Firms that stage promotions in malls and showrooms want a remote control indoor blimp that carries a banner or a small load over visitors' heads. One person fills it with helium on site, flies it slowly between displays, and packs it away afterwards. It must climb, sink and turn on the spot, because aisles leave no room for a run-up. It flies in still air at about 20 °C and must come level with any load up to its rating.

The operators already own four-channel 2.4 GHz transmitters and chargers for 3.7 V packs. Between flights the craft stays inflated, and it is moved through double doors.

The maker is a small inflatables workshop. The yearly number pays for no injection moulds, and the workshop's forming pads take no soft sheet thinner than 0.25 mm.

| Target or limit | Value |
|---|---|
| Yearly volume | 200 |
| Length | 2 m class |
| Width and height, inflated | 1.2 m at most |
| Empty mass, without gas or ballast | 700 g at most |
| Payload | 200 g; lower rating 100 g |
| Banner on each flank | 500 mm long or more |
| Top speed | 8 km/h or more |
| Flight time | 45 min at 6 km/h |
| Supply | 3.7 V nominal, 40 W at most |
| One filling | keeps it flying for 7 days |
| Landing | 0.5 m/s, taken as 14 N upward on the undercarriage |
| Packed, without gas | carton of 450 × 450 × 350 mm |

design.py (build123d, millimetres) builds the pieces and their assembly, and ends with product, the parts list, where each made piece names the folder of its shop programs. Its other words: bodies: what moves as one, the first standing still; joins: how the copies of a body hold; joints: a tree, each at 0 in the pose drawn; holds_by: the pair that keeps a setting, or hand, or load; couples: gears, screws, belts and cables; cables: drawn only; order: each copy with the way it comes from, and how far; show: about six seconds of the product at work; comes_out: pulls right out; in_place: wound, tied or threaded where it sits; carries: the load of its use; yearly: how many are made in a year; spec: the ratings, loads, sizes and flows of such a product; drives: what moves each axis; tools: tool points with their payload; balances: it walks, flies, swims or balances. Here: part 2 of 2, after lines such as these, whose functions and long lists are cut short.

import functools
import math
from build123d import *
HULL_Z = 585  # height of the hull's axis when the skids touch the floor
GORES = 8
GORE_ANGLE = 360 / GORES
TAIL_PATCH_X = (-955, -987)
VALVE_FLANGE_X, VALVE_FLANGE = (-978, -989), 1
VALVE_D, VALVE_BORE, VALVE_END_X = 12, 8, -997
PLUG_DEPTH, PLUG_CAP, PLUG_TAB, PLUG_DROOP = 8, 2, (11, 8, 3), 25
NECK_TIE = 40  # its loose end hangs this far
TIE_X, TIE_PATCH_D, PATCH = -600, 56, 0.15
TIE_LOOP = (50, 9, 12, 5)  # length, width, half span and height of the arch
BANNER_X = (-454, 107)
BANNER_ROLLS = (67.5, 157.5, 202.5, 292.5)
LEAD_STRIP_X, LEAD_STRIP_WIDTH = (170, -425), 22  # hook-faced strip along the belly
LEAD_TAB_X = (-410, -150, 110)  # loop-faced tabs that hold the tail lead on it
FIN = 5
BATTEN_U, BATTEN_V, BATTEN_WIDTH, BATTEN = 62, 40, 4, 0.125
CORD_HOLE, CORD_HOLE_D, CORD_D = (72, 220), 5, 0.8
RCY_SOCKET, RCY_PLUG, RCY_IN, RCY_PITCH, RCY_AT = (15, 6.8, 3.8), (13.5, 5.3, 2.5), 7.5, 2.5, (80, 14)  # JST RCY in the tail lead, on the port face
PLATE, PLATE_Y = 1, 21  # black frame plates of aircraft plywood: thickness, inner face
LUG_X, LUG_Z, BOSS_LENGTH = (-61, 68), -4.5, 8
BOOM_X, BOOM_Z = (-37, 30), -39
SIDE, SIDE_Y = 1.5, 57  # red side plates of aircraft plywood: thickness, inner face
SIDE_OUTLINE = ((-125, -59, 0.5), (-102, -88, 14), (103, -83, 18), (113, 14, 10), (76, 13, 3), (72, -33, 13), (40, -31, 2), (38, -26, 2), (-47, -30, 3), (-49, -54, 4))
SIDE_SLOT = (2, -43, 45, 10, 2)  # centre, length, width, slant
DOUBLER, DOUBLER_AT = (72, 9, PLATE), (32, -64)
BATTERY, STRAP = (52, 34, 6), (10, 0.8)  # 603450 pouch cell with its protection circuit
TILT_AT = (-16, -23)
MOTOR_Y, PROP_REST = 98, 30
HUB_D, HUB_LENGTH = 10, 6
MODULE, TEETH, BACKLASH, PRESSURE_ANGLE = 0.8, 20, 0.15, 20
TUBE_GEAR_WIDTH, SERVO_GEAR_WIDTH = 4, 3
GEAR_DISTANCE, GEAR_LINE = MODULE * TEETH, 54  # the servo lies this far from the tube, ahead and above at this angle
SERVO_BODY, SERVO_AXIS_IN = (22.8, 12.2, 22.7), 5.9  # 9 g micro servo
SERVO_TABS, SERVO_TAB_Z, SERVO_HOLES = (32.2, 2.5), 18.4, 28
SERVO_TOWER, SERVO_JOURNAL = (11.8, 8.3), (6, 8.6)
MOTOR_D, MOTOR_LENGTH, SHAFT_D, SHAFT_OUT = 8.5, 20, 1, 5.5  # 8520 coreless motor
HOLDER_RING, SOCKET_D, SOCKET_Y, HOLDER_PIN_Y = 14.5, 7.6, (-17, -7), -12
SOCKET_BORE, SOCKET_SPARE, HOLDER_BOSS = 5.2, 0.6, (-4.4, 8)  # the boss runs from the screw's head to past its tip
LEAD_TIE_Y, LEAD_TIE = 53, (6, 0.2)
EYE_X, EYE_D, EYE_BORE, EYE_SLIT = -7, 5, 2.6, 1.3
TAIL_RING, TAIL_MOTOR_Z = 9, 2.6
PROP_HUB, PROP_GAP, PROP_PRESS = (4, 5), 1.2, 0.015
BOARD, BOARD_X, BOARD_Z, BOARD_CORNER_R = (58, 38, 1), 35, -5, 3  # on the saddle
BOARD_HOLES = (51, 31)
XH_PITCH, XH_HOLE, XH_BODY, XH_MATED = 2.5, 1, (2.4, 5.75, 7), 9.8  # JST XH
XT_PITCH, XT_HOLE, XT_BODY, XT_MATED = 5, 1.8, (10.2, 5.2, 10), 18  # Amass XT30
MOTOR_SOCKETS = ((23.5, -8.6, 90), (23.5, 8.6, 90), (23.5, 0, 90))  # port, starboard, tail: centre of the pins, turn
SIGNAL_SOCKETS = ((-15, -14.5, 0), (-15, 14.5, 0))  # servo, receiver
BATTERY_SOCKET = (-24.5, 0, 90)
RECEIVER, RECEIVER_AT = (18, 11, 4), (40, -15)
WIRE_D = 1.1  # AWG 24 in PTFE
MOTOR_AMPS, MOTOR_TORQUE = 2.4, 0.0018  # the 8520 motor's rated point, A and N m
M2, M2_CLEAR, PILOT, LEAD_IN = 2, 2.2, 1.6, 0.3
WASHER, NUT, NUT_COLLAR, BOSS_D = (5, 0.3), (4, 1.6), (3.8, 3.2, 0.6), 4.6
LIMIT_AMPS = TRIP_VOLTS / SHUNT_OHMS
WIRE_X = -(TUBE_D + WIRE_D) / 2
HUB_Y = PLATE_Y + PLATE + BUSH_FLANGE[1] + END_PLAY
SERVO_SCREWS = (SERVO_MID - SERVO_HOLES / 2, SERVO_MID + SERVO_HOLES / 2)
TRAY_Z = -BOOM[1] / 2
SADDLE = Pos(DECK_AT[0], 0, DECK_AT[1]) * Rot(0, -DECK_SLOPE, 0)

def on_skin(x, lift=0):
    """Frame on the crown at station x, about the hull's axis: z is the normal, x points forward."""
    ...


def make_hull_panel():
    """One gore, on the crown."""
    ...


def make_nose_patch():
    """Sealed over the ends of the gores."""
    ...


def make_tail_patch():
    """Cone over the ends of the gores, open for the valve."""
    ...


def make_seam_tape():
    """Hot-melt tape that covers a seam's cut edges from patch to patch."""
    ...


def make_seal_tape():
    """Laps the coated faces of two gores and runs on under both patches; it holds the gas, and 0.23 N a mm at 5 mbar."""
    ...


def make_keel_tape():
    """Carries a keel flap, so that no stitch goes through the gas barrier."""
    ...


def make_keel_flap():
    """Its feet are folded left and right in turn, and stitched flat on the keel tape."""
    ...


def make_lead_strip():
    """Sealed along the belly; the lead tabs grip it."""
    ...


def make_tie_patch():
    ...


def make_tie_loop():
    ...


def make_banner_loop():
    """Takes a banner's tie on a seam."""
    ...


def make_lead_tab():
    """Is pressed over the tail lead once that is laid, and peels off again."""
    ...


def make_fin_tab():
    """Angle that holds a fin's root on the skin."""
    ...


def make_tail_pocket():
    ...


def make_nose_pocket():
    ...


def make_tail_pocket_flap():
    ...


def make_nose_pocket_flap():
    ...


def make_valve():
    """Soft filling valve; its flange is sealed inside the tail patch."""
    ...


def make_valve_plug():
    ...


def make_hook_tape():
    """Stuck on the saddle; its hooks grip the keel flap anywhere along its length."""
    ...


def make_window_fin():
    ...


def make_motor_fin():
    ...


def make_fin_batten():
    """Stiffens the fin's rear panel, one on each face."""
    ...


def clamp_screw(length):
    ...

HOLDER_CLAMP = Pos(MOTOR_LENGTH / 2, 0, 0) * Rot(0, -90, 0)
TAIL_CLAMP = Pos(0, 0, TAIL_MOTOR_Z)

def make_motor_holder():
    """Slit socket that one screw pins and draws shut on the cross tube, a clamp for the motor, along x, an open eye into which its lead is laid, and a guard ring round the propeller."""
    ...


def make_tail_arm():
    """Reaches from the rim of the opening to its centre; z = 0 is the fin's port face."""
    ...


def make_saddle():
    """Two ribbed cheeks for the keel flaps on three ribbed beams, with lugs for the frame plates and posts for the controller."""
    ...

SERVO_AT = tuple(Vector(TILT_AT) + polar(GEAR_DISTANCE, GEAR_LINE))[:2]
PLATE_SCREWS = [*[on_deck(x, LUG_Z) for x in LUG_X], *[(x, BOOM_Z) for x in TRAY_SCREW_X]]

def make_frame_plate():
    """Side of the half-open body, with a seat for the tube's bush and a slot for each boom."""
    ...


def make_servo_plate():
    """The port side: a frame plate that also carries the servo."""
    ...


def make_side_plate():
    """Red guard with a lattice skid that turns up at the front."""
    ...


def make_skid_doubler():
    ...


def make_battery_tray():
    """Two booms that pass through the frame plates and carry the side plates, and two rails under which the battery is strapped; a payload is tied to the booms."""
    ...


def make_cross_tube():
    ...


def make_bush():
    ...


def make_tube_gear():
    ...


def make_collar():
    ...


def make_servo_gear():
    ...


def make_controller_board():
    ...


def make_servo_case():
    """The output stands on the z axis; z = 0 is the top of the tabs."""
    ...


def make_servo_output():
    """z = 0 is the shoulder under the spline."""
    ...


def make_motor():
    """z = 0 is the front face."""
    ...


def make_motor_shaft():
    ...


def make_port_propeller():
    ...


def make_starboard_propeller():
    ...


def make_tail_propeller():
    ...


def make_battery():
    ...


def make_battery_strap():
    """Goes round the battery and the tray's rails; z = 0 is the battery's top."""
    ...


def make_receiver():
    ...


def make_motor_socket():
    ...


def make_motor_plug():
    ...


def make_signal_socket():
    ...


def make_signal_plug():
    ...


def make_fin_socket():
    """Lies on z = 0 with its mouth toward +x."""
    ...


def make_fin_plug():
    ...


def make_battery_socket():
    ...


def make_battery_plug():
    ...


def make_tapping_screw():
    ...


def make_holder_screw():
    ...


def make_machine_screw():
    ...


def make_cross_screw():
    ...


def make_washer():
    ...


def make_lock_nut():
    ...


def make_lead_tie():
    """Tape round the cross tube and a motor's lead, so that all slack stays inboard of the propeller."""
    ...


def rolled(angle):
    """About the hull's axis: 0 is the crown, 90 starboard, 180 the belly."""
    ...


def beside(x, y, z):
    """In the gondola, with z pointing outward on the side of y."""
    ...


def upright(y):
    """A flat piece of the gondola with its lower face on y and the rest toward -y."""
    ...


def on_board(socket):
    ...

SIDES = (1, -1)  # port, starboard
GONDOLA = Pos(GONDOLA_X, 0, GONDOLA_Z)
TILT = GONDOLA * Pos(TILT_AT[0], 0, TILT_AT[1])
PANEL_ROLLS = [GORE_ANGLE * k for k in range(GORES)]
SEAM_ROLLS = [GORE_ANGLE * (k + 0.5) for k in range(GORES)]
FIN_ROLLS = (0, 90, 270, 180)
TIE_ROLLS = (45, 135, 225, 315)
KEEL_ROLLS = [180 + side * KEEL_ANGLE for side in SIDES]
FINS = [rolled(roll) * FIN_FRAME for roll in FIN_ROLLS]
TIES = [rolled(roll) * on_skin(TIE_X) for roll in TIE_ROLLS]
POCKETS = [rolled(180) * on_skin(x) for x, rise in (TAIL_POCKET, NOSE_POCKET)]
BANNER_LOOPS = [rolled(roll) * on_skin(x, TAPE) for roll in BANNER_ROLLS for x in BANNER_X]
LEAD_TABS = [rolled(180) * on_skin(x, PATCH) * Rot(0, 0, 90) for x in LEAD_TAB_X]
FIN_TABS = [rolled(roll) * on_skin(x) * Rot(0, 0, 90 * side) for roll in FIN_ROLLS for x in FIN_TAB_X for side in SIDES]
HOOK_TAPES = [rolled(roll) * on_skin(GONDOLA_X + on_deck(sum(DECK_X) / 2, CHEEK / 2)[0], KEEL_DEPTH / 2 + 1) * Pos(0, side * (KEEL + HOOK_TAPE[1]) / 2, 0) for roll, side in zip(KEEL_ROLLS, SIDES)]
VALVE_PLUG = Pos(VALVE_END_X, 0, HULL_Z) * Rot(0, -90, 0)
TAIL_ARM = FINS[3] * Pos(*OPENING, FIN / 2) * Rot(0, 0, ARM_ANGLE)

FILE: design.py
FIN_SOCKET = TAIL_ARM * Pos(*RCY_AT)
HOLDERS = [TILT * Rot(turn, 0, 0) * Pos(0, MOTOR_Y, 0) for turn in (0, 180)]
MOTORS = [clamp * Rot(180, 0, 0) for clamp in (*[holder * HOLDER_CLAMP for holder in HOLDERS], TAIL_ARM * TAIL_CLAMP)]
SERVO = beside(SERVO_AT[0], PLATE_Y, SERVO_AT[1])
SERVO_OUTPUT = SERVO * Pos(0, 0, SERVO_JOURNAL[1]) * Rot(0, 0, 180 - GEAR_LINE + 180 / TEETH)
HUBS = [beside(TILT_AT[0], side * HUB_Y, TILT_AT[1]) * Rot(0, 0, 90) for side in SIDES]
CONTROLLER = GONDOLA * SADDLE * Pos(BOARD_X, 0, BOARD_Z) * Rot(0, 180, 0)
BATTERY_TRAY = GONDOLA * Pos(sum(BOOM_X) / 2, 0, BOOM_Z)
BATTERY_TOP = BATTERY_TRAY * Pos(0, 0, TRAY_Z)
RADIO = GONDOLA * Pos(RECEIVER_AT[0], PLATE_Y, RECEIVER_AT[1]) * Rot(90, 0, 0)

if __name__ == "__main__":
    panel, seam_tape, seal_tape, keel_tape, keel_flap = make_hull_panel(), make_seam_tape(), make_seal_tape(), make_keel_tape(), make_keel_flap()
    tie_patch, tie_loop, banner_loop, lead_tab, hook_tape = make_tie_patch(), make_tie_loop(), make_banner_loop(), make_lead_tab(), make_hook_tape()
    window_fin, batten, fin_tab = make_window_fin(), make_fin_batten(), make_fin_tab()
    side_plate, doubler = make_side_plate(), make_skid_doubler()
    bush, holder, lead_tie, motor, shaft = make_bush(), make_motor_holder(), make_lead_tie(), make_motor(), make_motor_shaft()
    motor_socket, motor_plug, signal_socket, signal_plug = make_motor_socket(), make_motor_plug(), make_signal_socket(), make_signal_plug()
    tapping_screw, machine_screw = make_tapping_screw(), make_machine_screw()
    holder_screw, cross_screw, nut = make_holder_screw(), make_cross_screw(), make_lock_nut()
    assembly = Compound(children=[
        *[rolled(roll) * panel for roll in PANEL_ROLLS],  # Hull panel
        rolled(0) * make_nose_patch(),  # Nose patch-1
        rolled(0) * make_tail_patch(),  # Tail patch-1
        *[rolled(roll) * seam_tape for roll in SEAM_ROLLS],  # Seam tape
        *[rolled(roll) * seal_tape for roll in SEAM_ROLLS],  # Seal tape
        rolled(0) * make_valve(),  # Valve-1
        VALVE_PLUG * make_valve_plug(),  # Valve plug-1
        *[place * tie_patch for place in TIES],  # Tie patch
        *[place * Pos(0, 0, PATCH) * Rot(0, 0, 90) * tie_loop for place in TIES],  # Tie loop
        *[place * banner_loop for place in BANNER_LOOPS],  # Banner loop
        rolled(180) * make_lead_strip(),  # Lead strip-1
        *[place * lead_tab for place in LEAD_TABS],  # Lead tab
        POCKETS[0] * make_tail_pocket(),  # Tail pocket-1
        POCKETS[1] * make_nose_pocket(),  # Nose pocket-1
        POCKETS[0] * make_tail_pocket_flap(),  # Tail pocket flap-1
        POCKETS[1] * make_nose_pocket_flap(),  # Nose pocket flap-1
        *[rolled(roll) * keel_tape for roll in KEEL_ROLLS],  # Keel tape
        *[rolled(roll) * keel_flap for roll in KEEL_ROLLS],  # Keel flap
        *[place * hook_tape for place in HOOK_TAPES],  # Hook tape
        *[place * window_fin for place in FINS[:3]],  # Window fin
        FINS[3] * make_motor_fin(),  # Motor fin-1
        *[place * Pos(0, 0, side * (FIN + BATTEN) / 2) * batten for place in FINS for side in SIDES],  # Fin batten
        *[place * fin_tab for place in FIN_TABS],  # Fin tab
        TAIL_ARM * make_tail_arm(),  # Tail arm-1
        FIN_SOCKET * make_fin_socket(),  # Fin socket-1
        FIN_SOCKET * make_fin_plug(),  # Fin plug-1
        GONDOLA * SADDLE * make_saddle(),  # Saddle-1
        upright(PLATE_Y + PLATE) * make_servo_plate(),  # Servo plate-1
        upright(-PLATE_Y) * make_frame_plate(),  # Frame plate-1
        *[upright(y) * side_plate for y in (SIDE_Y + SIDE, -SIDE_Y)],  # Side plate
        *[upright(y) * Pos(*DOUBLER_AT) * Rot(0, 0, SIDE_SLOT[4]) * doubler for y in (SIDE_Y, DOUBLER[2] - SIDE_Y)],  # Skid doubler
        BATTERY_TRAY * make_battery_tray(),  # Battery tray-1
        BATTERY_TOP * make_battery(),  # Battery-1
        BATTERY_TOP * make_battery_strap(),  # Battery strap-1
        *[beside(TILT_AT[0], side * (PLATE_Y + PLATE), TILT_AT[1]) * bush for side in SIDES],  # Bush
        TILT * Rot(90, 0, 0) * make_cross_tube(),  # Cross tube-1
        HUBS[0] * make_tube_gear(),  # Tube gear-1
        HUBS[1] * make_collar(),  # Collar-1
        SERVO * make_servo_case(),  # Servo case-1
        SERVO_OUTPUT * make_servo_output(),  # Servo output-1
        SERVO_OUTPUT * make_servo_gear(),  # Servo gear-1
        *[place * holder for place in HOLDERS],  # Motor holder
        *[beside(TILT_AT[0], side * LEAD_TIE_Y, TILT_AT[1]) * lead_tie for side in SIDES],  # Lead tie
        *[place * motor for place in MOTORS],  # Motor
        *[place * shaft for place in MOTORS],  # Motor shaft
        MOTORS[0] * Pos(0, 0, PROP_GAP) * Rot(0, 0, 90 + PROP_REST) * make_port_propeller(),  # Port propeller-1
        MOTORS[1] * Pos(0, 0, PROP_GAP) * Rot(0, 0, 90 + PROP_REST) * make_starboard_propeller(),  # Starboard propeller-1
        MOTORS[2] * Pos(0, 0, PROP_GAP) * make_tail_propeller(),  # Tail propeller-1
        CONTROLLER * make_controller_board(),  # Controller board-1
        *[on_board(socket) * motor_socket for socket in MOTOR_SOCKETS],  # Motor socket
        *[on_board(socket) * motor_plug for socket in MOTOR_SOCKETS],  # Motor plug
        *[on_board(socket) * signal_socket for socket in SIGNAL_SOCKETS],  # Signal socket
        *[on_board(socket) * signal_plug for socket in SIGNAL_SOCKETS],  # Signal plug
        on_board(BATTERY_SOCKET) * make_battery_socket(),  # Battery socket-1
        on_board(BATTERY_SOCKET) * make_battery_plug(),  # Battery plug-1
        RADIO * make_receiver(),  # Receiver-1
        *[place * HOLDER_CLAMP * clamp_screw(HOLDER_RING) * tapping_screw for place in HOLDERS],  # Tapping screw
        TAIL_ARM * TAIL_CLAMP * clamp_screw(TAIL_RING) * tapping_screw,  # Tapping screw-3
        *[CONTROLLER * place * Pos(0, 0, BOARD[2]) * tapping_screw for place in GridLocations(*BOARD_HOLES, 2, 2)],  # Tapping screw
        *[beside(x, side * (PLATE_Y + PLATE), z) * tapping_screw for side in SIDES for x, z in PLATE_SCREWS],  # Tapping screw
        *[beside(x, side * (SIDE_Y + SIDE), BOOM_Z) * tapping_screw for side in SIDES for x in BOOM_X],  # Tapping screw
        *[SERVO * Pos(x, 0, PLATE) * machine_screw for x in SERVO_SCREWS],  # Machine screw
        SERVO_OUTPUT * Pos(0, 0, SERVO_GEAR_WIDTH + WASHER[1]) * machine_screw,  # Machine screw-3
        *[place * Pos(0, HUB_D / 2, HUB_LENGTH / 2) * Rot(-90, 0, 0) * cross_screw for place in HUBS],  # Cross screw
        *[place * Pos(0, HOLDER_PIN_Y, HOLDER_BOSS[0]) * Rot(180, 0, 0) * holder_screw for place in HOLDERS],  # Holder screw
        SERVO_OUTPUT * Pos(0, 0, SERVO_GEAR_WIDTH) * make_washer(),  # Washer-1
        *[SERVO * Pos(x, 0, -SERVO_TABS[1]) * Rot(180, 0, 30) * nut for x in SERVO_SCREWS],  # Lock nut
    ])


# ================================================================ product
def at(place, point=(0, 0, 0)):
    return [round(v, 3) for v in (place * Pos(*point)).position]


def way(place, direction=(0, 0, 1)):
    return [round(v, 4) for v in ((place * Pos(*direction)).position - place.position).normalized()]


def via(place, point, direction, body="hull"):
    return [body, at(place, point), way(place, direction)]


def copies(name, first, last=None):
    """Name-1 to Name-first, or Name-first to Name-last."""
    return [f"{name}-{k}" for k in (range(first, last + 1) if last else range(1, first + 1))]


def put(names, place=None, direction=(0, 0, 1), travel=30):
    step = {"put": [names] if isinstance(names, str) else names}
    return step | {"from": way(place, direction), "travel": travel} if place else step


def panel_under(roll):
    """The panel that covers that roll angle."""
    return f"Hull panel-{round(roll / GORE_ANGLE) % GORES + 1}"


def bracing_cord(fin, side):
    """From the hole near a fin's tip to the tie loop beside it."""
    start = Vector(at(FINS[fin], (*CORD_HOLE, side * (FIN + CORD_D) / 2)))
    end = Vector(at(rolled(FIN_ROLLS[fin] + side * GORE_ANGLE) * on_skin(TIE_X), (0, 0, PATCH + TIE_LOOP[3] + CORD_D)))
    along = [round(v, 4) for v in (end - start).normalized()]
    return {"d": CORD_D, "finish": "#5a1420 plastic", "through": [["hull", list(start), along], ["hull", list(end), along]]}


def wire(through):
    return {"d": WIRE_D, "finish": "black rubber", "through": through}


def main_motor_lead(k, core):
    """From the controller through the frame plate's front window, in a slack bow to the tie on the tube, and through the holder's eye into the motor."""
    side, holder, apart = SIDES[k], HOLDERS[k], core * WIRE_D / 2
    return wire([
        via(on_board(MOTOR_SOCKETS[k]), (core * XH_PITCH / 2, -0.5, XH_MATED), (0, 0, 1)),
        via(GONDOLA, (-8 + apart, side * 15, 7), (0, side, 0)),
        via(GONDOLA, (-8 + apart, side * (PLATE_Y + 4), 7), (0, side, 0)),
        via(GONDOLA, (-9 + apart, side * 38, 0), (-0.3, side * 0.2, -1)),
        via(GONDOLA, (-19 + apart, side * 40, -14 + side * apart), (-0.4, side * 0.3, -1)),
        *[via(holder, (WIRE_X, LEAD_TIE_Y - MOTOR_Y + end * LEAD_TIE[0] / 2, apart), (0, 1, 0), "thrust tube") for end in (-1, 1)],
        via(holder, (EYE_X, SOCKET_Y[0] - 2, apart), (0, 1, 0), "thrust tube"),
        via(holder, (EYE_X, SOCKET_Y[0] + 2, apart), (0, 1, 0), "thrust tube"),
        via(holder, (-12, -10, apart), (-1, 0, 0), "thrust tube"),
        via(holder, (-17, -5, 2 * apart), (0, 1, 0), "thrust tube"),
        via(holder, (-12, 0, 4 * apart), (1, 0, 0), "thrust tube"),
        via(holder, (-MOTOR_LENGTH / 2, 0, 4 * apart), (1, 0, 0), "thrust tube")])


def tail_motor_lead(core):
    """From the tail motor along its arm to the socket on the fin."""
    end, apart = TAIL_MOTOR_Z + MOTOR_LENGTH, core * WIRE_D / 2
    return wire([
        via(TAIL_ARM, (0, 4 * apart, end), (0, 0, 1)),
        via(TAIL_ARM, (6, 2 * apart, end + 6), (1, 0, 0)),
        via(TAIL_ARM, (26, apart, 18), (1, 0, -0.5)),
        via(TAIL_ARM, (58, 9 + apart, 8), (1, 0.4, -0.4)),
        via(FIN_SOCKET, (0, core * RCY_PITCH / 2, RCY_SOCKET[2] / 2), (1, 0, 0))])


def tail_lead(core):
    """From the plug on the fin along the belly to the controller; a bight over the saddle lets the gondola go 130 forward."""
    apart = core * WIRE_D / 2
    return wire([
        via(FIN_SOCKET, (RCY_SOCKET[0] - RCY_IN + RCY_PLUG[0], core * RCY_PITCH / 2, RCY_SOCKET[2] / 2), (1, 0, 0)),
        via(rolled(180) * on_skin(-470), (0, apart - FIN, 4), (1, 0, -0.2)),
        *[via(rolled(180) * on_skin(x), (0, apart, 1.5), (1, 0, 0)) for x in (LEAD_TAB_X[0], -280, LEAD_TAB_X[1], -20, LEAD_TAB_X[2], LEAD_STRIP_X[0])],
        via(GONDOLA * SADDLE, (LUG_X[0], 12 - apart, 8), (1, 0, 0)),
        via(GONDOLA * SADDLE, (LUG_X[1], 12 - apart, 8), (1, 0, 0)),
        via(GONDOLA * SADDLE, (LUG_X[1] + 6 - apart, 6, 8), (0, -1, 0)),
        via(GONDOLA * SADDLE, (LUG_X[1], apart, 8), (-1, 0, 0)),
        via(GONDOLA * SADDLE, (6, apart, 8), (-1, 0, 0)),
        via(GONDOLA * SADDLE, (0, apart, 2), (0, 0, -1)),
        via(GONDOLA * SADDLE, (0, apart, -16), (0, 0, -1)),
        via(GONDOLA * SADDLE, (5.5, apart, -21.5), (1, 0, 0)),
        via(on_board(MOTOR_SOCKETS[2]), (core * XH_PITCH / 2, -0.5, XH_MATED), (0, 0, -1))])


def battery_lead(core):
    """Out of the cell's end, under the front boom and up to the plug."""
    y, z = core * XT_PITCH / 2, -BATTERY[2] / 2 - 0.5
    return {"d": 2, "finish": "black rubber", "through": [
        via(BATTERY_TOP, (BATTERY[0] / 2, y, z), (1, 0, 0)),
        via(BATTERY_TOP, (BATTERY[0] / 2 + 12, y, z), (1, 0, 0)),
        via(BATTERY_TOP, (BATTERY[0] / 2 + 24, y, z + 14), (0, 0, 1)),
        via(on_board(BATTERY_SOCKET), (y, 0, XT_MATED), (0, 0, -1))]}


def servo_lead(core):
    """Out of the servo's rear, round to starboard and forward to the controller."""
    z = SERVO_AT[1] - core * WIRE_D
    return wire([
        via(SERVO, (-SERVO_AXIS_IN, core * WIRE_D, 3 - SERVO_TAB_Z), (-1, 0, 0)),
        via(GONDOLA, (-19, -1, z), (0, -1, 0)),
        via(GONDOLA, (-12, -8, z), (1, 0, 0)),
        via(GONDOLA, (20, -13, z + 4), (1, -0.1, 0.3)),
        via(on_board(SIGNAL_SOCKETS[0]), (-core * XH_PITCH, -0.5, XH_MATED), (0, 0, -1))])


def receiver_lead(core):
    return wire([
        via(RADIO, (-RECEIVER[0] / 2, core * WIRE_D, RECEIVER[2] / 2), (-1, 0, 0)),
        via(GONDOLA, (23 + core * WIRE_D, 17.5, -7), (0, 0, 1)),
        via(on_board(SIGNAL_SOCKETS[1]), (-core * XH_PITCH, -0.5, XH_MATED), (0, 0, -1))])


RED_CLOTH, DARK_CLOTH, BLACK, FOAM = "#c4041e fabric", "#92061a fabric", "black plastic", "#7e777a foam"
MOTOR_NAME = "coreless DC motor 8520, 3.7 V 9 W"
SERVO_NAME = "micro servo 9 g, 3.3 to 6 V, 180 degrees, 0.15 N m"
VALVE_NAME = "TPU inflation valve, 8 mm bore, with plug"
XH2_NAME, XH3_NAME, XT_NAME = "JST XH connector, 2 poles, 3 A", "JST XH connector, 3 poles, 3 A", "XT30 connector, 15 A"
RCY_NAME = "JST RCY connector, 2 poles, 3 A"
WORLD = Pos(0, 0, 0)
GAS_BAR, PLUG_PULL = 0.005, PLUG_DEPTH + VALVE_BORE
FIN_NAMES = [*copies("Window fin", 3), "Motor fin-1"]
PROPELLERS = ("Port propeller-1", "Starboard propeller-1", "Tail propeller-1")
PROPELLER_JOINTS = ("port propeller", "starboard propeller", "tail propeller")
LOOP_BASES = [f"Seam tape-{SEAM_ROLLS.index(roll) + 1}" for roll in BANNER_ROLLS for x in BANNER_X]
SOCKETS = [*copies("Motor socket", 3), *copies("Signal socket", 2), "Battery socket-1"]
PLUGS = [*copies("Motor plug", 3), *copies("Signal plug", 2), "Battery plug-1"]
PORT, STARBOARD, UP, DOWN = (0, 1, 0), (0, -1, 0), (0, 0, 1), (0, 0, -1)


def thread(male, d, pitch, start, end):
    return {"male": male, "d": d, "pitch": pitch, "from": list(start), "to": list(end)}


HUB_THREADS = [thread(False, M2, 0.4, (0, HUB_D / 2, HUB_LENGTH / 2), (0, -HUB_D / 2, HUB_LENGTH / 2))]

product = {
    "name": "Indoor radio-controlled blimp, 2 m",
    "yearly": 200,
    "balances": True,
    "pieces": {
        "Hull panel": {"folder": "hull_panel", "material": "fabric", "finish": RED_CLOTH},
        "Nose patch": {"folder": "nose_patch", "material": "fabric", "finish": RED_CLOTH},
        "Tail patch": {"folder": "tail_patch", "material": "fabric", "finish": RED_CLOTH},
        "Seam tape": {"folder": "seam_tape", "material": "fabric", "finish": DARK_CLOTH},
        "Seal tape": {"folder": "seal_tape", "material": "fabric", "finish": RED_CLOTH},
        "Tie patch": {"folder": "tie_patch", "material": "fabric", "finish": DARK_CLOTH},
        "Tie loop": {"folder": "tie_loop", "material": "fabric", "finish": "#5a0a18 fabric"},
        "Banner loop": {"folder": "banner_loop", "material": "fabric", "finish": DARK_CLOTH},
        "Lead strip": {"folder": "lead_strip", "material": "fabric", "finish": DARK_CLOTH},
        "Lead tab": {"folder": "lead_tab", "material": "fabric", "finish": DARK_CLOTH},
        "Tail pocket": {"folder": "tail_pocket", "material": "fabric", "finish": "#ac041c fabric"},
        "Nose pocket": {"folder": "nose_pocket", "material": "fabric", "finish": RED_CLOTH},
        "Tail pocket flap": {"folder": "tail_pocket_flap", "material": "fabric", "finish": "#ac041c fabric"},
        "Nose pocket flap": {"folder": "nose_pocket_flap", "material": "fabric", "finish": RED_CLOTH},
        "Keel tape": {"folder": "keel_tape", "material": "fabric", "finish": DARK_CLOTH},
        "Keel flap": {"folder": "keel_flap", "material": "fabric", "finish": DARK_CLOTH},
        "Window fin": {"folder": "window_fin", "material": "foam", "finish": FOAM},
        "Motor fin": {"folder": "motor_fin", "material": "foam", "finish": FOAM},
        "Fin batten": {"folder": "fin_batten", "material": "PET", "finish": "#6e1a28 plastic"},
        "Fin tab": {"folder": "fin_tab", "material": "fabric", "finish": "#9a2c40 fabric"},
        "Tail arm": {"folder": "tail_arm", "material": "PA12", "finish": "dark grey plastic"},
        "Saddle": {"folder": "saddle", "material": "PA12", "finish": BLACK},
        "Frame plate": {"folder": "frame_plate", "material": "plywood", "finish": "black paint"},
        "Servo plate": {"folder": "servo_plate", "material": "plywood", "finish": "black paint"},
        "Side plate": {"folder": "side_plate", "material": "plywood", "finish": "#b01020 paint"},
        "Skid doubler": {"folder": "skid_doubler", "material": "plywood", "finish": "black paint"},
        "Battery tray": {"folder": "battery_tray", "material": "PA12", "finish": BLACK},
        "Cross tube": {"folder": "cross_tube", "material": "aluminium 6061-T6", "finish": "black anodised aluminium"},
        "Motor holder": {"folder": "motor_holder", "material": "PA12", "finish": BLACK},
        "Controller board": {"folder": "controller_board", "material": "FR4", "finish": BLACK},
        "Valve": {"bought": VALVE_NAME, "material": "TPU", "finish": "#4a1420 plastic", "grams": 2.5},
        "Valve plug": {"bought": VALVE_NAME, "material": "TPU", "finish": "#4a1420 plastic", "grams": 1.2},
        "Hook tape": {"bought": "self-adhesive hook tape, 8 x 120", "material": "fabric", "finish": "black fabric", "grams": 0.6},
        "Battery": {"bought": "LiPo pouch cell 603450, 3.7 V 1000 mAh 15C, with protection circuit and thermistor", "finish": BLACK, "grams": 21},
        "Battery strap": {"bought": "hook-and-loop strap, 10 wide", "material": "fabric", "finish": "black fabric", "grams": 0.4},
        "Lead tie": {"bought": "cloth harness tape, 6 wide", "material": "fabric", "finish": "black fabric", "grams": 0.05},
        "Bush": {"bought": "flanged plain bush 5 x 7 x 4, acetal", "material": "acetal (POM)", "finish": BLACK, "grams": 0.2},
        "Tube gear": {"bought": "moulded spur gear, module 0.8, 20 teeth, 5 mm bore, hub tapped M2 across", "material": "acetal (POM)", "finish": BLACK, "grams": 1.5, "threads": HUB_THREADS},
        "Collar": {"bought": "shaft collar 5 x 10 x 6, tapped M2 across", "material": "acetal (POM)", "finish": BLACK, "grams": 0.5, "threads": HUB_THREADS},
        "Servo gear": {"bought": "moulded servo gear, module 0.8, 20 teeth, 4.8 mm spline", "material": "PA6", "finish": BLACK, "grams": 0.6},
        "Servo case": {"bought": SERVO_NAME, "material": "ABS", "finish": BLACK, "grams": 8.5},
        "Servo output": {"bought": SERVO_NAME, "material": "PA6", "finish": BLACK, "grams": 0.5,
                         "threads": [thread(False, M2, 0.4, (0, 0, SERVO_GEAR_WIDTH - 0.2), (0, 0, SERVO_GEAR_WIDTH - 6.5))]},
        "Motor": {"bought": MOTOR_NAME, "material": "steel", "finish": "blackened steel", "grams": 4.8},
        "Motor shaft": {"bought": MOTOR_NAME, "material": "steel", "finish": "steel", "grams": 0.1},
        "Port propeller": {"bought": "propeller 65 mm, two blades, right-hand, 1 mm bore", "material": "PP", "finish": BLACK, "grams": 0.5},
        "Starboard propeller": {"bought": "propeller 65 mm, two blades, left-hand, 1 mm bore", "material": "PP", "finish": BLACK, "grams": 0.5},
        "Tail propeller": {"bought": "propeller 75 mm, two blades, 1 mm bore", "material": "PP", "finish": "dark grey plastic", "grams": 0.7},
        "Motor socket": {"bought": XH2_NAME, "material": "PA6", "finish": BLACK, "grams": 0.25},
        "Motor plug": {"bought": XH2_NAME, "material": "PA6", "finish": BLACK, "grams": 0.15},
        "Fin socket": {"bought": RCY_NAME, "material": "PA6", "finish": BLACK, "grams": 0.4},
        "Fin plug": {"bought": RCY_NAME, "material": "PA6", "finish": BLACK, "grams": 0.3},
        "Signal socket": {"bought": XH3_NAME, "material": "PA6", "finish": BLACK, "grams": 0.3},
        "Signal plug": {"bought": XH3_NAME, "material": "PA6", "finish": BLACK, "grams": 0.2},
        "Battery socket": {"bought": XT_NAME, "material": "PA6", "finish": BLACK, "grams": 0.8},
        "Battery plug": {"bought": XT_NAME, "material": "PA6", "finish": BLACK, "grams": 0.9},
        "Receiver": {"bought": "2.4 GHz receiver, 4 channels on one serial line, 3.3 to 6 V 0.15 W, with foam tape", "finish": BLACK, "grams": 1.2},
        "Tapping screw": {"bought": "TAPPING 2x8", "finish": "blackened steel"},
        "Holder screw": {"bought": "TAPPING 2x12", "finish": "blackened steel"},
        # Cross screws and the servo gear's screw go in with a thread lock for plastics, which is left out
        "Machine screw": {"bought": "ISO7045 M2x6"},
        "Cross screw": {"bought": "ISO4026 M2x10"},
        "Washer": {"bought": "ISO7089 M2"},
        "Lock nut": {"bought": "ISO10511 M2"},
    },
    "bodies": {
        "hull": [],
        "valve plug": ["Valve plug-1"],
        "thrust tube": ["Cross tube-1", "Tube gear-1", "Collar-1", *copies("Cross screw", 2), *copies("Holder screw", 2), *copies("Motor holder", 2), *copies("Lead tie", 2), *copies("Motor", 2), *copies("Tapping screw", 2)],
        "servo gear": ["Servo output-1", "Servo gear-1", "Washer-1", "Machine screw-3"],
        **{name: [f"Motor shaft-{k + 1}", PROPELLERS[k]] for k, name in enumerate(PROPELLER_JOINTS)},
    },
    "joins": [
        *[[name, patch, "glue"] for name in copies("Hull panel", GORES) for patch in ("Nose patch-1", "Tail patch-1")],
        *[[f"{tape}-{k + 1}", panel_under(roll + side), "glue"] for tape in ("Seal tape", "Seam tape") for k, roll in enumerate(SEAM_ROLLS) for side in SIDES],
        ["Valve-1", "Tail patch-1", "glue"],
        *[[f"Tie patch-{k + 1}", panel_under(roll), "glue"] for k, roll in enumerate(TIE_ROLLS)],
        *[[f"Banner loop-{k + 1}", base, "glue"] for k, base in enumerate(LOOP_BASES)],
        *[[name, panel_under(180), "glue"] for name in ("Lead strip-1", "Tail pocket-1", "Nose pocket-1", "Tail pocket flap-1", "Nose pocket flap-1", *copies("Keel tape", 2))],
        *[[name, "Lead strip-1", "glue"] for name in copies("Lead tab", len(LEAD_TABS))],  # hook-and-loop
        *[[f"{end} pocket flap-1", f"{end} pocket-1", "glue"] for end in ("Tail", "Nose")],  # hook-and-loop along the lap
        *[[f"Tie loop-{k}", f"Tie patch-{k}", "sew"] for k in range(1, 5)],
        *[[f"Keel flap-{k}", f"Keel tape-{k}", "sew"] for k in (1, 2)],  # two rows through the feet; the stitches are left out
        *[[f"Hook tape-{k}", "Saddle-1", "glue"] for k in (1, 2)],
        *[[f"Hook tape-{k}", f"Keel flap-{k}", "glue"] for k in (1, 2)],  # hook-and-loop, which peels to move or take off the gondola
        *[[f"Fin batten-{k + 1}", FIN_NAMES[k // 2], "glue"] for k in range(8)],
        *[[f"Fin tab-{k + 1}", panel_under(FIN_ROLLS[k // 4]), "glue"] for k in range(16)],
        *[[f"Fin tab-{k + 1}", FIN_NAMES[k // 4], "glue"] for k in range(16)],  # peelable tape, so that the fins come off for packing
        ["Tail arm-1", "Motor fin-1", "glue"],
        ["Fin socket-1", "Motor fin-1", "glue"],  # foam tape
        *[[f"Skid doubler-{k}", f"Side plate-{k}", "glue"] for k in (1, 2)],
        *[[f"Bush-{k + 1}", plate, "press"] for k, plate in enumerate(("Servo plate-1", "Frame plate-1"))],  # each flange is also shut in between its plate and a hub
        *[[f"Motor-{k + 1}", mount, "clamp"] for k, mount in enumerate((*copies("Motor holder", 2), "Tail arm-1"))],
        *[[name, "Cross tube-1", "tie"] for name in copies("Lead tie", 2)],
        *[[name, f"Motor shaft-{k + 1}", "press"] for k, name in enumerate(PROPELLERS)],
        *[[name, "Controller board-1", "solder"] for name in SOCKETS],
        ["Receiver-1", "Servo plate-1", "glue"],  # foam tape
        *[["Battery strap-1", name, "tie"] for name in ("Battery tray-1", "Battery-1")],  # closes by hook-and-loop
    ],
    "joints": [
        {"name": "tilt", "type": "hinge", "on": "hull", "moves": "thrust tube", "at": at(TILT), "axis": STARBOARD, "range": [-90, 90]},
        {"name": "servo", "type": "hinge", "on": "hull", "moves": "servo gear", "at": at(SERVO_OUTPUT), "axis": STARBOARD},
        *[{"name": name, "type": "hinge", "on": "thrust tube" if k < 2 else "hull", "moves": name, "at": at(MOTORS[k]), "axis": way(MOTORS[k])} for k, name in enumerate(PROPELLER_JOINTS)],
        {"name": "filling", "type": "slide", "on": "hull", "moves": "valve plug", "at": at(VALVE_PLUG), "axis": way(VALVE_PLUG), "range": [0, PLUG_PULL],
         "comes_out": True, "holds_by": ["Valve plug-1", "Valve-1"]},
    ],
    "couples": [{"follows": "servo", "drive": "tilt", "ratio": -1, "between": ["Servo gear-1", "Tube gear-1"]}],
    "drives": [
        {"joint": "tilt", "by": ["Servo case-1", "Servo output-1"], "rated": 0.05, "peak": 0.14, "speed": 450},
        *[{"joint": name, "by": [f"Motor-{k + 1}", f"Motor shaft-{k + 1}"], "rated": MOTOR_TORQUE, "peak": round(MOTOR_TORQUE * LIMIT_AMPS / MOTOR_AMPS, 4), "speed": 6 * rpm}
          for k, (name, rpm) in enumerate(zip(PROPELLER_JOINTS, (30000, 30000, 21000)))],  # the peak is what the bridge's current limit lets the motor give
    ],
    # The hull holds 0.85 m3, which lifts 883 g in pure helium at 20 C, at x = 67; the craft is flown up to 33 g heavy, against 75 g of upward thrust.
    # In cloth of 90 g/m2 it weighs 651 g with its wires, at x = -2, and has 232 g to spare. Level trim with the full 200 g on the tray: 37 g of shot beside it, gondola 20 aft.
    #   With a 100 g banner: 65 g in the nose pocket and 72 g on the tray. Empty: 80 g in the nose pocket, 50 g in the tail pocket and 107 g on the tray.
    # In common cloth of this thickness, 125 g/m2, it weighs 816 g, at x = 10, and has 67 g to spare: it then carries only the maker's lower rating of 100 g,
    #   33 g heavy, with the gondola 115 forward. Empty: 50 g in the nose pocket and 22 g on the tray.
    "tools": [{"on": "Battery tray-1", "at": at(BATTERY_TRAY), "payload_kg": 0.2}],
    "carries": [{"on": ["Battery tray-1"], "newtons": 2}],

    # Cell rail: 3.7 V (3 to 4.2) from the 15 A cell, through the XT30 plug and a 10 A fuse; 9.4 A at most. Pulling the plug stops every drive.
    # Port, starboard and tail motor: each from an H-bridge of four MOSFETs, of which one diagonal is pulsed while the other stays off. Its shunt and a comparator
    #   in the ATtiny1616 limit it to 2.7 A at a start, a reversal or a jam. Twin AWG 24 leads on 3 A plugs, the tail's with a second plug on the fin.
    # 5 V rail: an MT3608 steps up the cell (from 2 V, 1 A; it draws 1.4 A at most) for the ATtiny1616, the servo and the receiver.
    # Tilt servo with its potentiometer: 0.6 A, pulses from the ATtiny1616, by a three-core lead.
    # Receiver: 40 mA, serial line to the ATtiny1616, which also reads the cell's voltage.
    # Its firmware, which pauses 1 ms at a reversal and cuts the motors on loss of signal, a low cell or a second at the current limit, is left out
    "cables": [
        *[main_motor_lead(k, core) for k in range(2) for core in SIDES],
        *[lead(core) for lead in (tail_motor_lead, tail_lead, battery_lead) for core in SIDES],
        *[lead(core) for lead in (servo_lead, receiver_lead) for core in (-1, 0, 1)],
        {"d": 1, "finish": "black rubber", "through": [  # aerial
            via(RADIO, (RECEIVER[0] / 2, 0, RECEIVER[2] / 2), (1, 0, 0)),
            via(RADIO, (RECEIVER[0] / 2 + 31, 0, RECEIVER[2]), (1, 0, 0))]},
        {"d": 3, "finish": "#4a1420 plastic", "through": [  # the plug's keeper
            via(VALVE_PLUG, (VALVE_D / 2 + VALVE_FLANGE, 0, PLUG_CAP / 2), (1, 0, -0.3), "valve plug"),
            via(rolled(30) * on_skin(-968), (0, 0, 9), (1, 0, 0)),
            via(rolled(50) * on_skin(-945), (0, 0, 1.7), (1, 0, -0.1))]},
        {"d": 3, "finish": "#4a1420 plastic", "through": [  # loose end of the tie on the valve's neck
            via(VALVE_PLUG, (-VALVE_D / 2 - VALVE_FLANGE, 0, -3), (-1, 0, 0)),
            via(VALVE_PLUG, (-NECK_TIE, 0, -5), (-1, 0, 0))]},
        *[bracing_cord(fin, side) for fin in range(4) for side in SIDES],  # knotted through eye and loop; the knots are left out
    ],
    "order": [
        *[{"group": f"gore {k + 1}", "steps": [put(f"Hull panel-{k + 1}"), put(f"Seal tape-{k + 1}", rolled(roll), DOWN, 10)]} for k, roll in enumerate(SEAM_ROLLS)],
        put("@gore 1"),
        *[put(f"@gore {k + 1}", rolled(PANEL_ROLLS[k]), UP, 100) for k in range(1, GORES - 1)],
        put(f"@gore {GORES}", rolled(SEAM_ROLLS[-1]), PORT, 100),  # its seal tape slides under the first gore
        put("Nose patch-1", WORLD, (1, 0, 0)),
        {"group": "tail point", "steps": [put("Valve-1"), put("Tail patch-1", WORLD, (-1, 0, 0), 50)]},
        put("@tail point", WORLD, (-1, 0, 0), 50),
        *[put(f"Seam tape-{k + 1}", rolled(roll), UP, 100) for k, roll in enumerate(SEAM_ROLLS)],
        put("Valve plug-1", VALVE_PLUG),
        *[step for k, place in enumerate(TIES) for step in (
            {"group": f"tie {k + 1}", "steps": [put(f"Tie patch-{k + 1}"), put(f"Tie loop-{k + 1}", place)]}, put(f"@tie {k + 1}", place))],
        *[put(f"Banner loop-{k + 1}", place) for k, place in enumerate(BANNER_LOOPS)],
        put("Lead strip-1", rolled(180)),
        *[put(f"{end} {name}-1", place) for end, place in zip(("Tail", "Nose"), POCKETS) for name in ("pocket", "pocket flap")],
        *[step for k, roll in enumerate(KEEL_ROLLS) for step in (
            {"group": f"keel {k + 1}", "steps": [put(f"Keel tape-{k + 1}"), put(f"Keel flap-{k + 1}", rolled(roll))]}, put(f"@keel {k + 1}", rolled(roll)))],
        *[step for k, name in enumerate(FIN_NAMES) for step in (
            {"group": f"fin {k + 1}", "steps": [
                put(name),
                put(f"Fin batten-{2 * k + 1}", FINS[k]),
                put(f"Fin batten-{2 * k + 2}", FINS[k], DOWN),
                *[put(f"Fin tab-{n + 1}", FIN_TABS[n], (1, 0, 0)) for n in range(4 * k, 4 * k + 4)],
                *([put("Tail arm-1", TAIL_ARM),
                   put(["Motor-3", "Motor shaft-3"], TAIL_ARM),
                   put("Tapping screw-3", TAIL_ARM * clamp_screw(TAIL_RING), UP, 10),
                   put("Fin socket-1", TAIL_ARM),
                   put("Tail propeller-1", MOTORS[2])] if name == "Motor fin-1" else [])]},
            put(f"@fin {k + 1}", rolled(FIN_ROLLS[k]), UP, 100))],
        {"group": "gondola", "steps": [
            put("Saddle-1"),
            {"group": "controller", "steps": [put("Controller board-1"), put(SOCKETS, CONTROLLER)]},
            put("@controller", CONTROLLER),
            put(copies("Tapping screw", 4, 7), CONTROLLER),
            {"group": "port side", "steps": [
                put("Servo plate-1"),
                put("Bush-1", WORLD, PORT),
                put(["Servo case-1", "Servo output-1"], WORLD, STARBOARD),
                put(copies("Machine screw", 2), WORLD, PORT),
                put(copies("Lock nut", 2), WORLD, STARBOARD),
                put("Servo gear-1", WORLD, PORT),
                put("Washer-1", WORLD, PORT),
                put("Machine screw-3", WORLD, PORT),
                put("Receiver-1", RADIO)]},
            put("@port side", WORLD, PORT, 80),
            put(copies("Tapping screw", 8, 9), WORLD, PORT),
            put("Battery tray-1", WORLD, STARBOARD, 60),
            put(copies("Tapping screw", 10, 11), WORLD, PORT),
            {"group": "starboard side", "steps": [put("Frame plate-1"), put("Bush-2", WORLD, STARBOARD)]},
            put("@starboard side", WORLD, STARBOARD, 80),
            put(copies("Tapping screw", 12, 15), WORLD, STARBOARD),
            put("Cross tube-1", WORLD, PORT, 130),
            put("Tube gear-1", WORLD, PORT, 80),
            put("Cross screw-1", HUBS[0], (0, 1, 0), 12),
            put("Collar-1", WORLD, STARBOARD, 80),
            put("Cross screw-2", HUBS[1], (0, 1, 0), 12),
            *[step for k, place in enumerate(HOLDERS) for step in (
                put(f"Motor holder-{k + 1}", place, PORT),
                put(f"Holder screw-{k + 1}", place, DOWN, 14),
                put([f"Motor-{k + 1}", f"Motor shaft-{k + 1}"], MOTORS[k], DOWN),
                put(f"Tapping screw-{k + 1}", place, UP, 12),
                put(PROPELLERS[k], MOTORS[k]),
                {"put": [f"Lead tie-{k + 1}"], "in_place": "wound"})],
            put(PLUGS[:5], CONTROLLER, UP, 10),
            put("Battery-1", WORLD, DOWN),
            {"put": ["Battery strap-1"], "in_place": "wound"},
            put(PLUGS[5], CONTROLLER, UP, 10),
            *[step for k, side in enumerate((PORT, STARBOARD)) for step in (
                {"group": f"guard {k + 1}", "steps": [put(f"Side plate-{k + 1}"), put(f"Skid doubler-{k + 1}", WORLD, (0, -side[1], 0))]},
                put(f"@guard {k + 1}", WORLD, DOWN, 100),
                put(copies("Tapping screw", 2 * k + 16, 2 * k + 17), WORLD, side),
                put(f"Hook tape-{k + 1}", HOOK_TAPES[k], side))]]},
        put("@gondola", WORLD, DOWN, 60),
        put("Fin plug-1", FIN_SOCKET, (1, 0, 0), RCY_IN + 1),
        *[put(f"Lead tab-{k + 1}", place) for k, place in enumerate(LEAD_TABS)],
    ],
    "show": [
        {"move": {"tilt": 90, "port propeller": 1080, "starboard propeller": -1080}, "seconds": 1.5, "steady": True},
        {"move": {"tilt": 0, "port propeller": 2160, "starboard propeller": -2160, "tail propeller": 1080}, "seconds": 1.5, "steady": True},
        {"move": {"tilt": -90, "port propeller": 3240, "starboard propeller": -3240, "tail propeller": 2160}, "seconds": 1.5, "steady": True},
        {"move": {"tilt": 0, "port propeller": 4320, "starboard propeller": -4320, "tail propeller": 0}, "seconds": 1.5, "steady": True},
    ],
    "spec": {
        # 40 W is the gondola's rating. The run time is for cruising at 6 km/h, when it draws about 3.5 W from the 3.7 Wh cell.
        "grams": 700, "size": [2000, None, None], "volts": 3.7, "watts": 40, "run_hours": 0.75,
        "loads": [{"in": "Hull panel-1", "bar": GAS_BAR},
                  *[{"on": name, "newtons": 7, "way": UP, "at": at(GONDOLA, (SIDE_OUTLINE[1][0] + 8, side * SIDE_Y, SIDE_OUTLINE[1][1] + 1))}  # a landing at 0.5 m/s
                    for name, side in zip(copies("Side plate", 2), SIDES)]],
        "flows": [{"of": "helium", "bar": GAS_BAR, "in": at(VALVE_PLUG, (0, 0, -0.5)), "out": [TAIL_PATCH_X[0], 0, HULL_Z],
                   "open": {"filling": PLUG_PULL}, "shut": {"filling": 0}, "bore": VALVE_BORE}],
    },
}
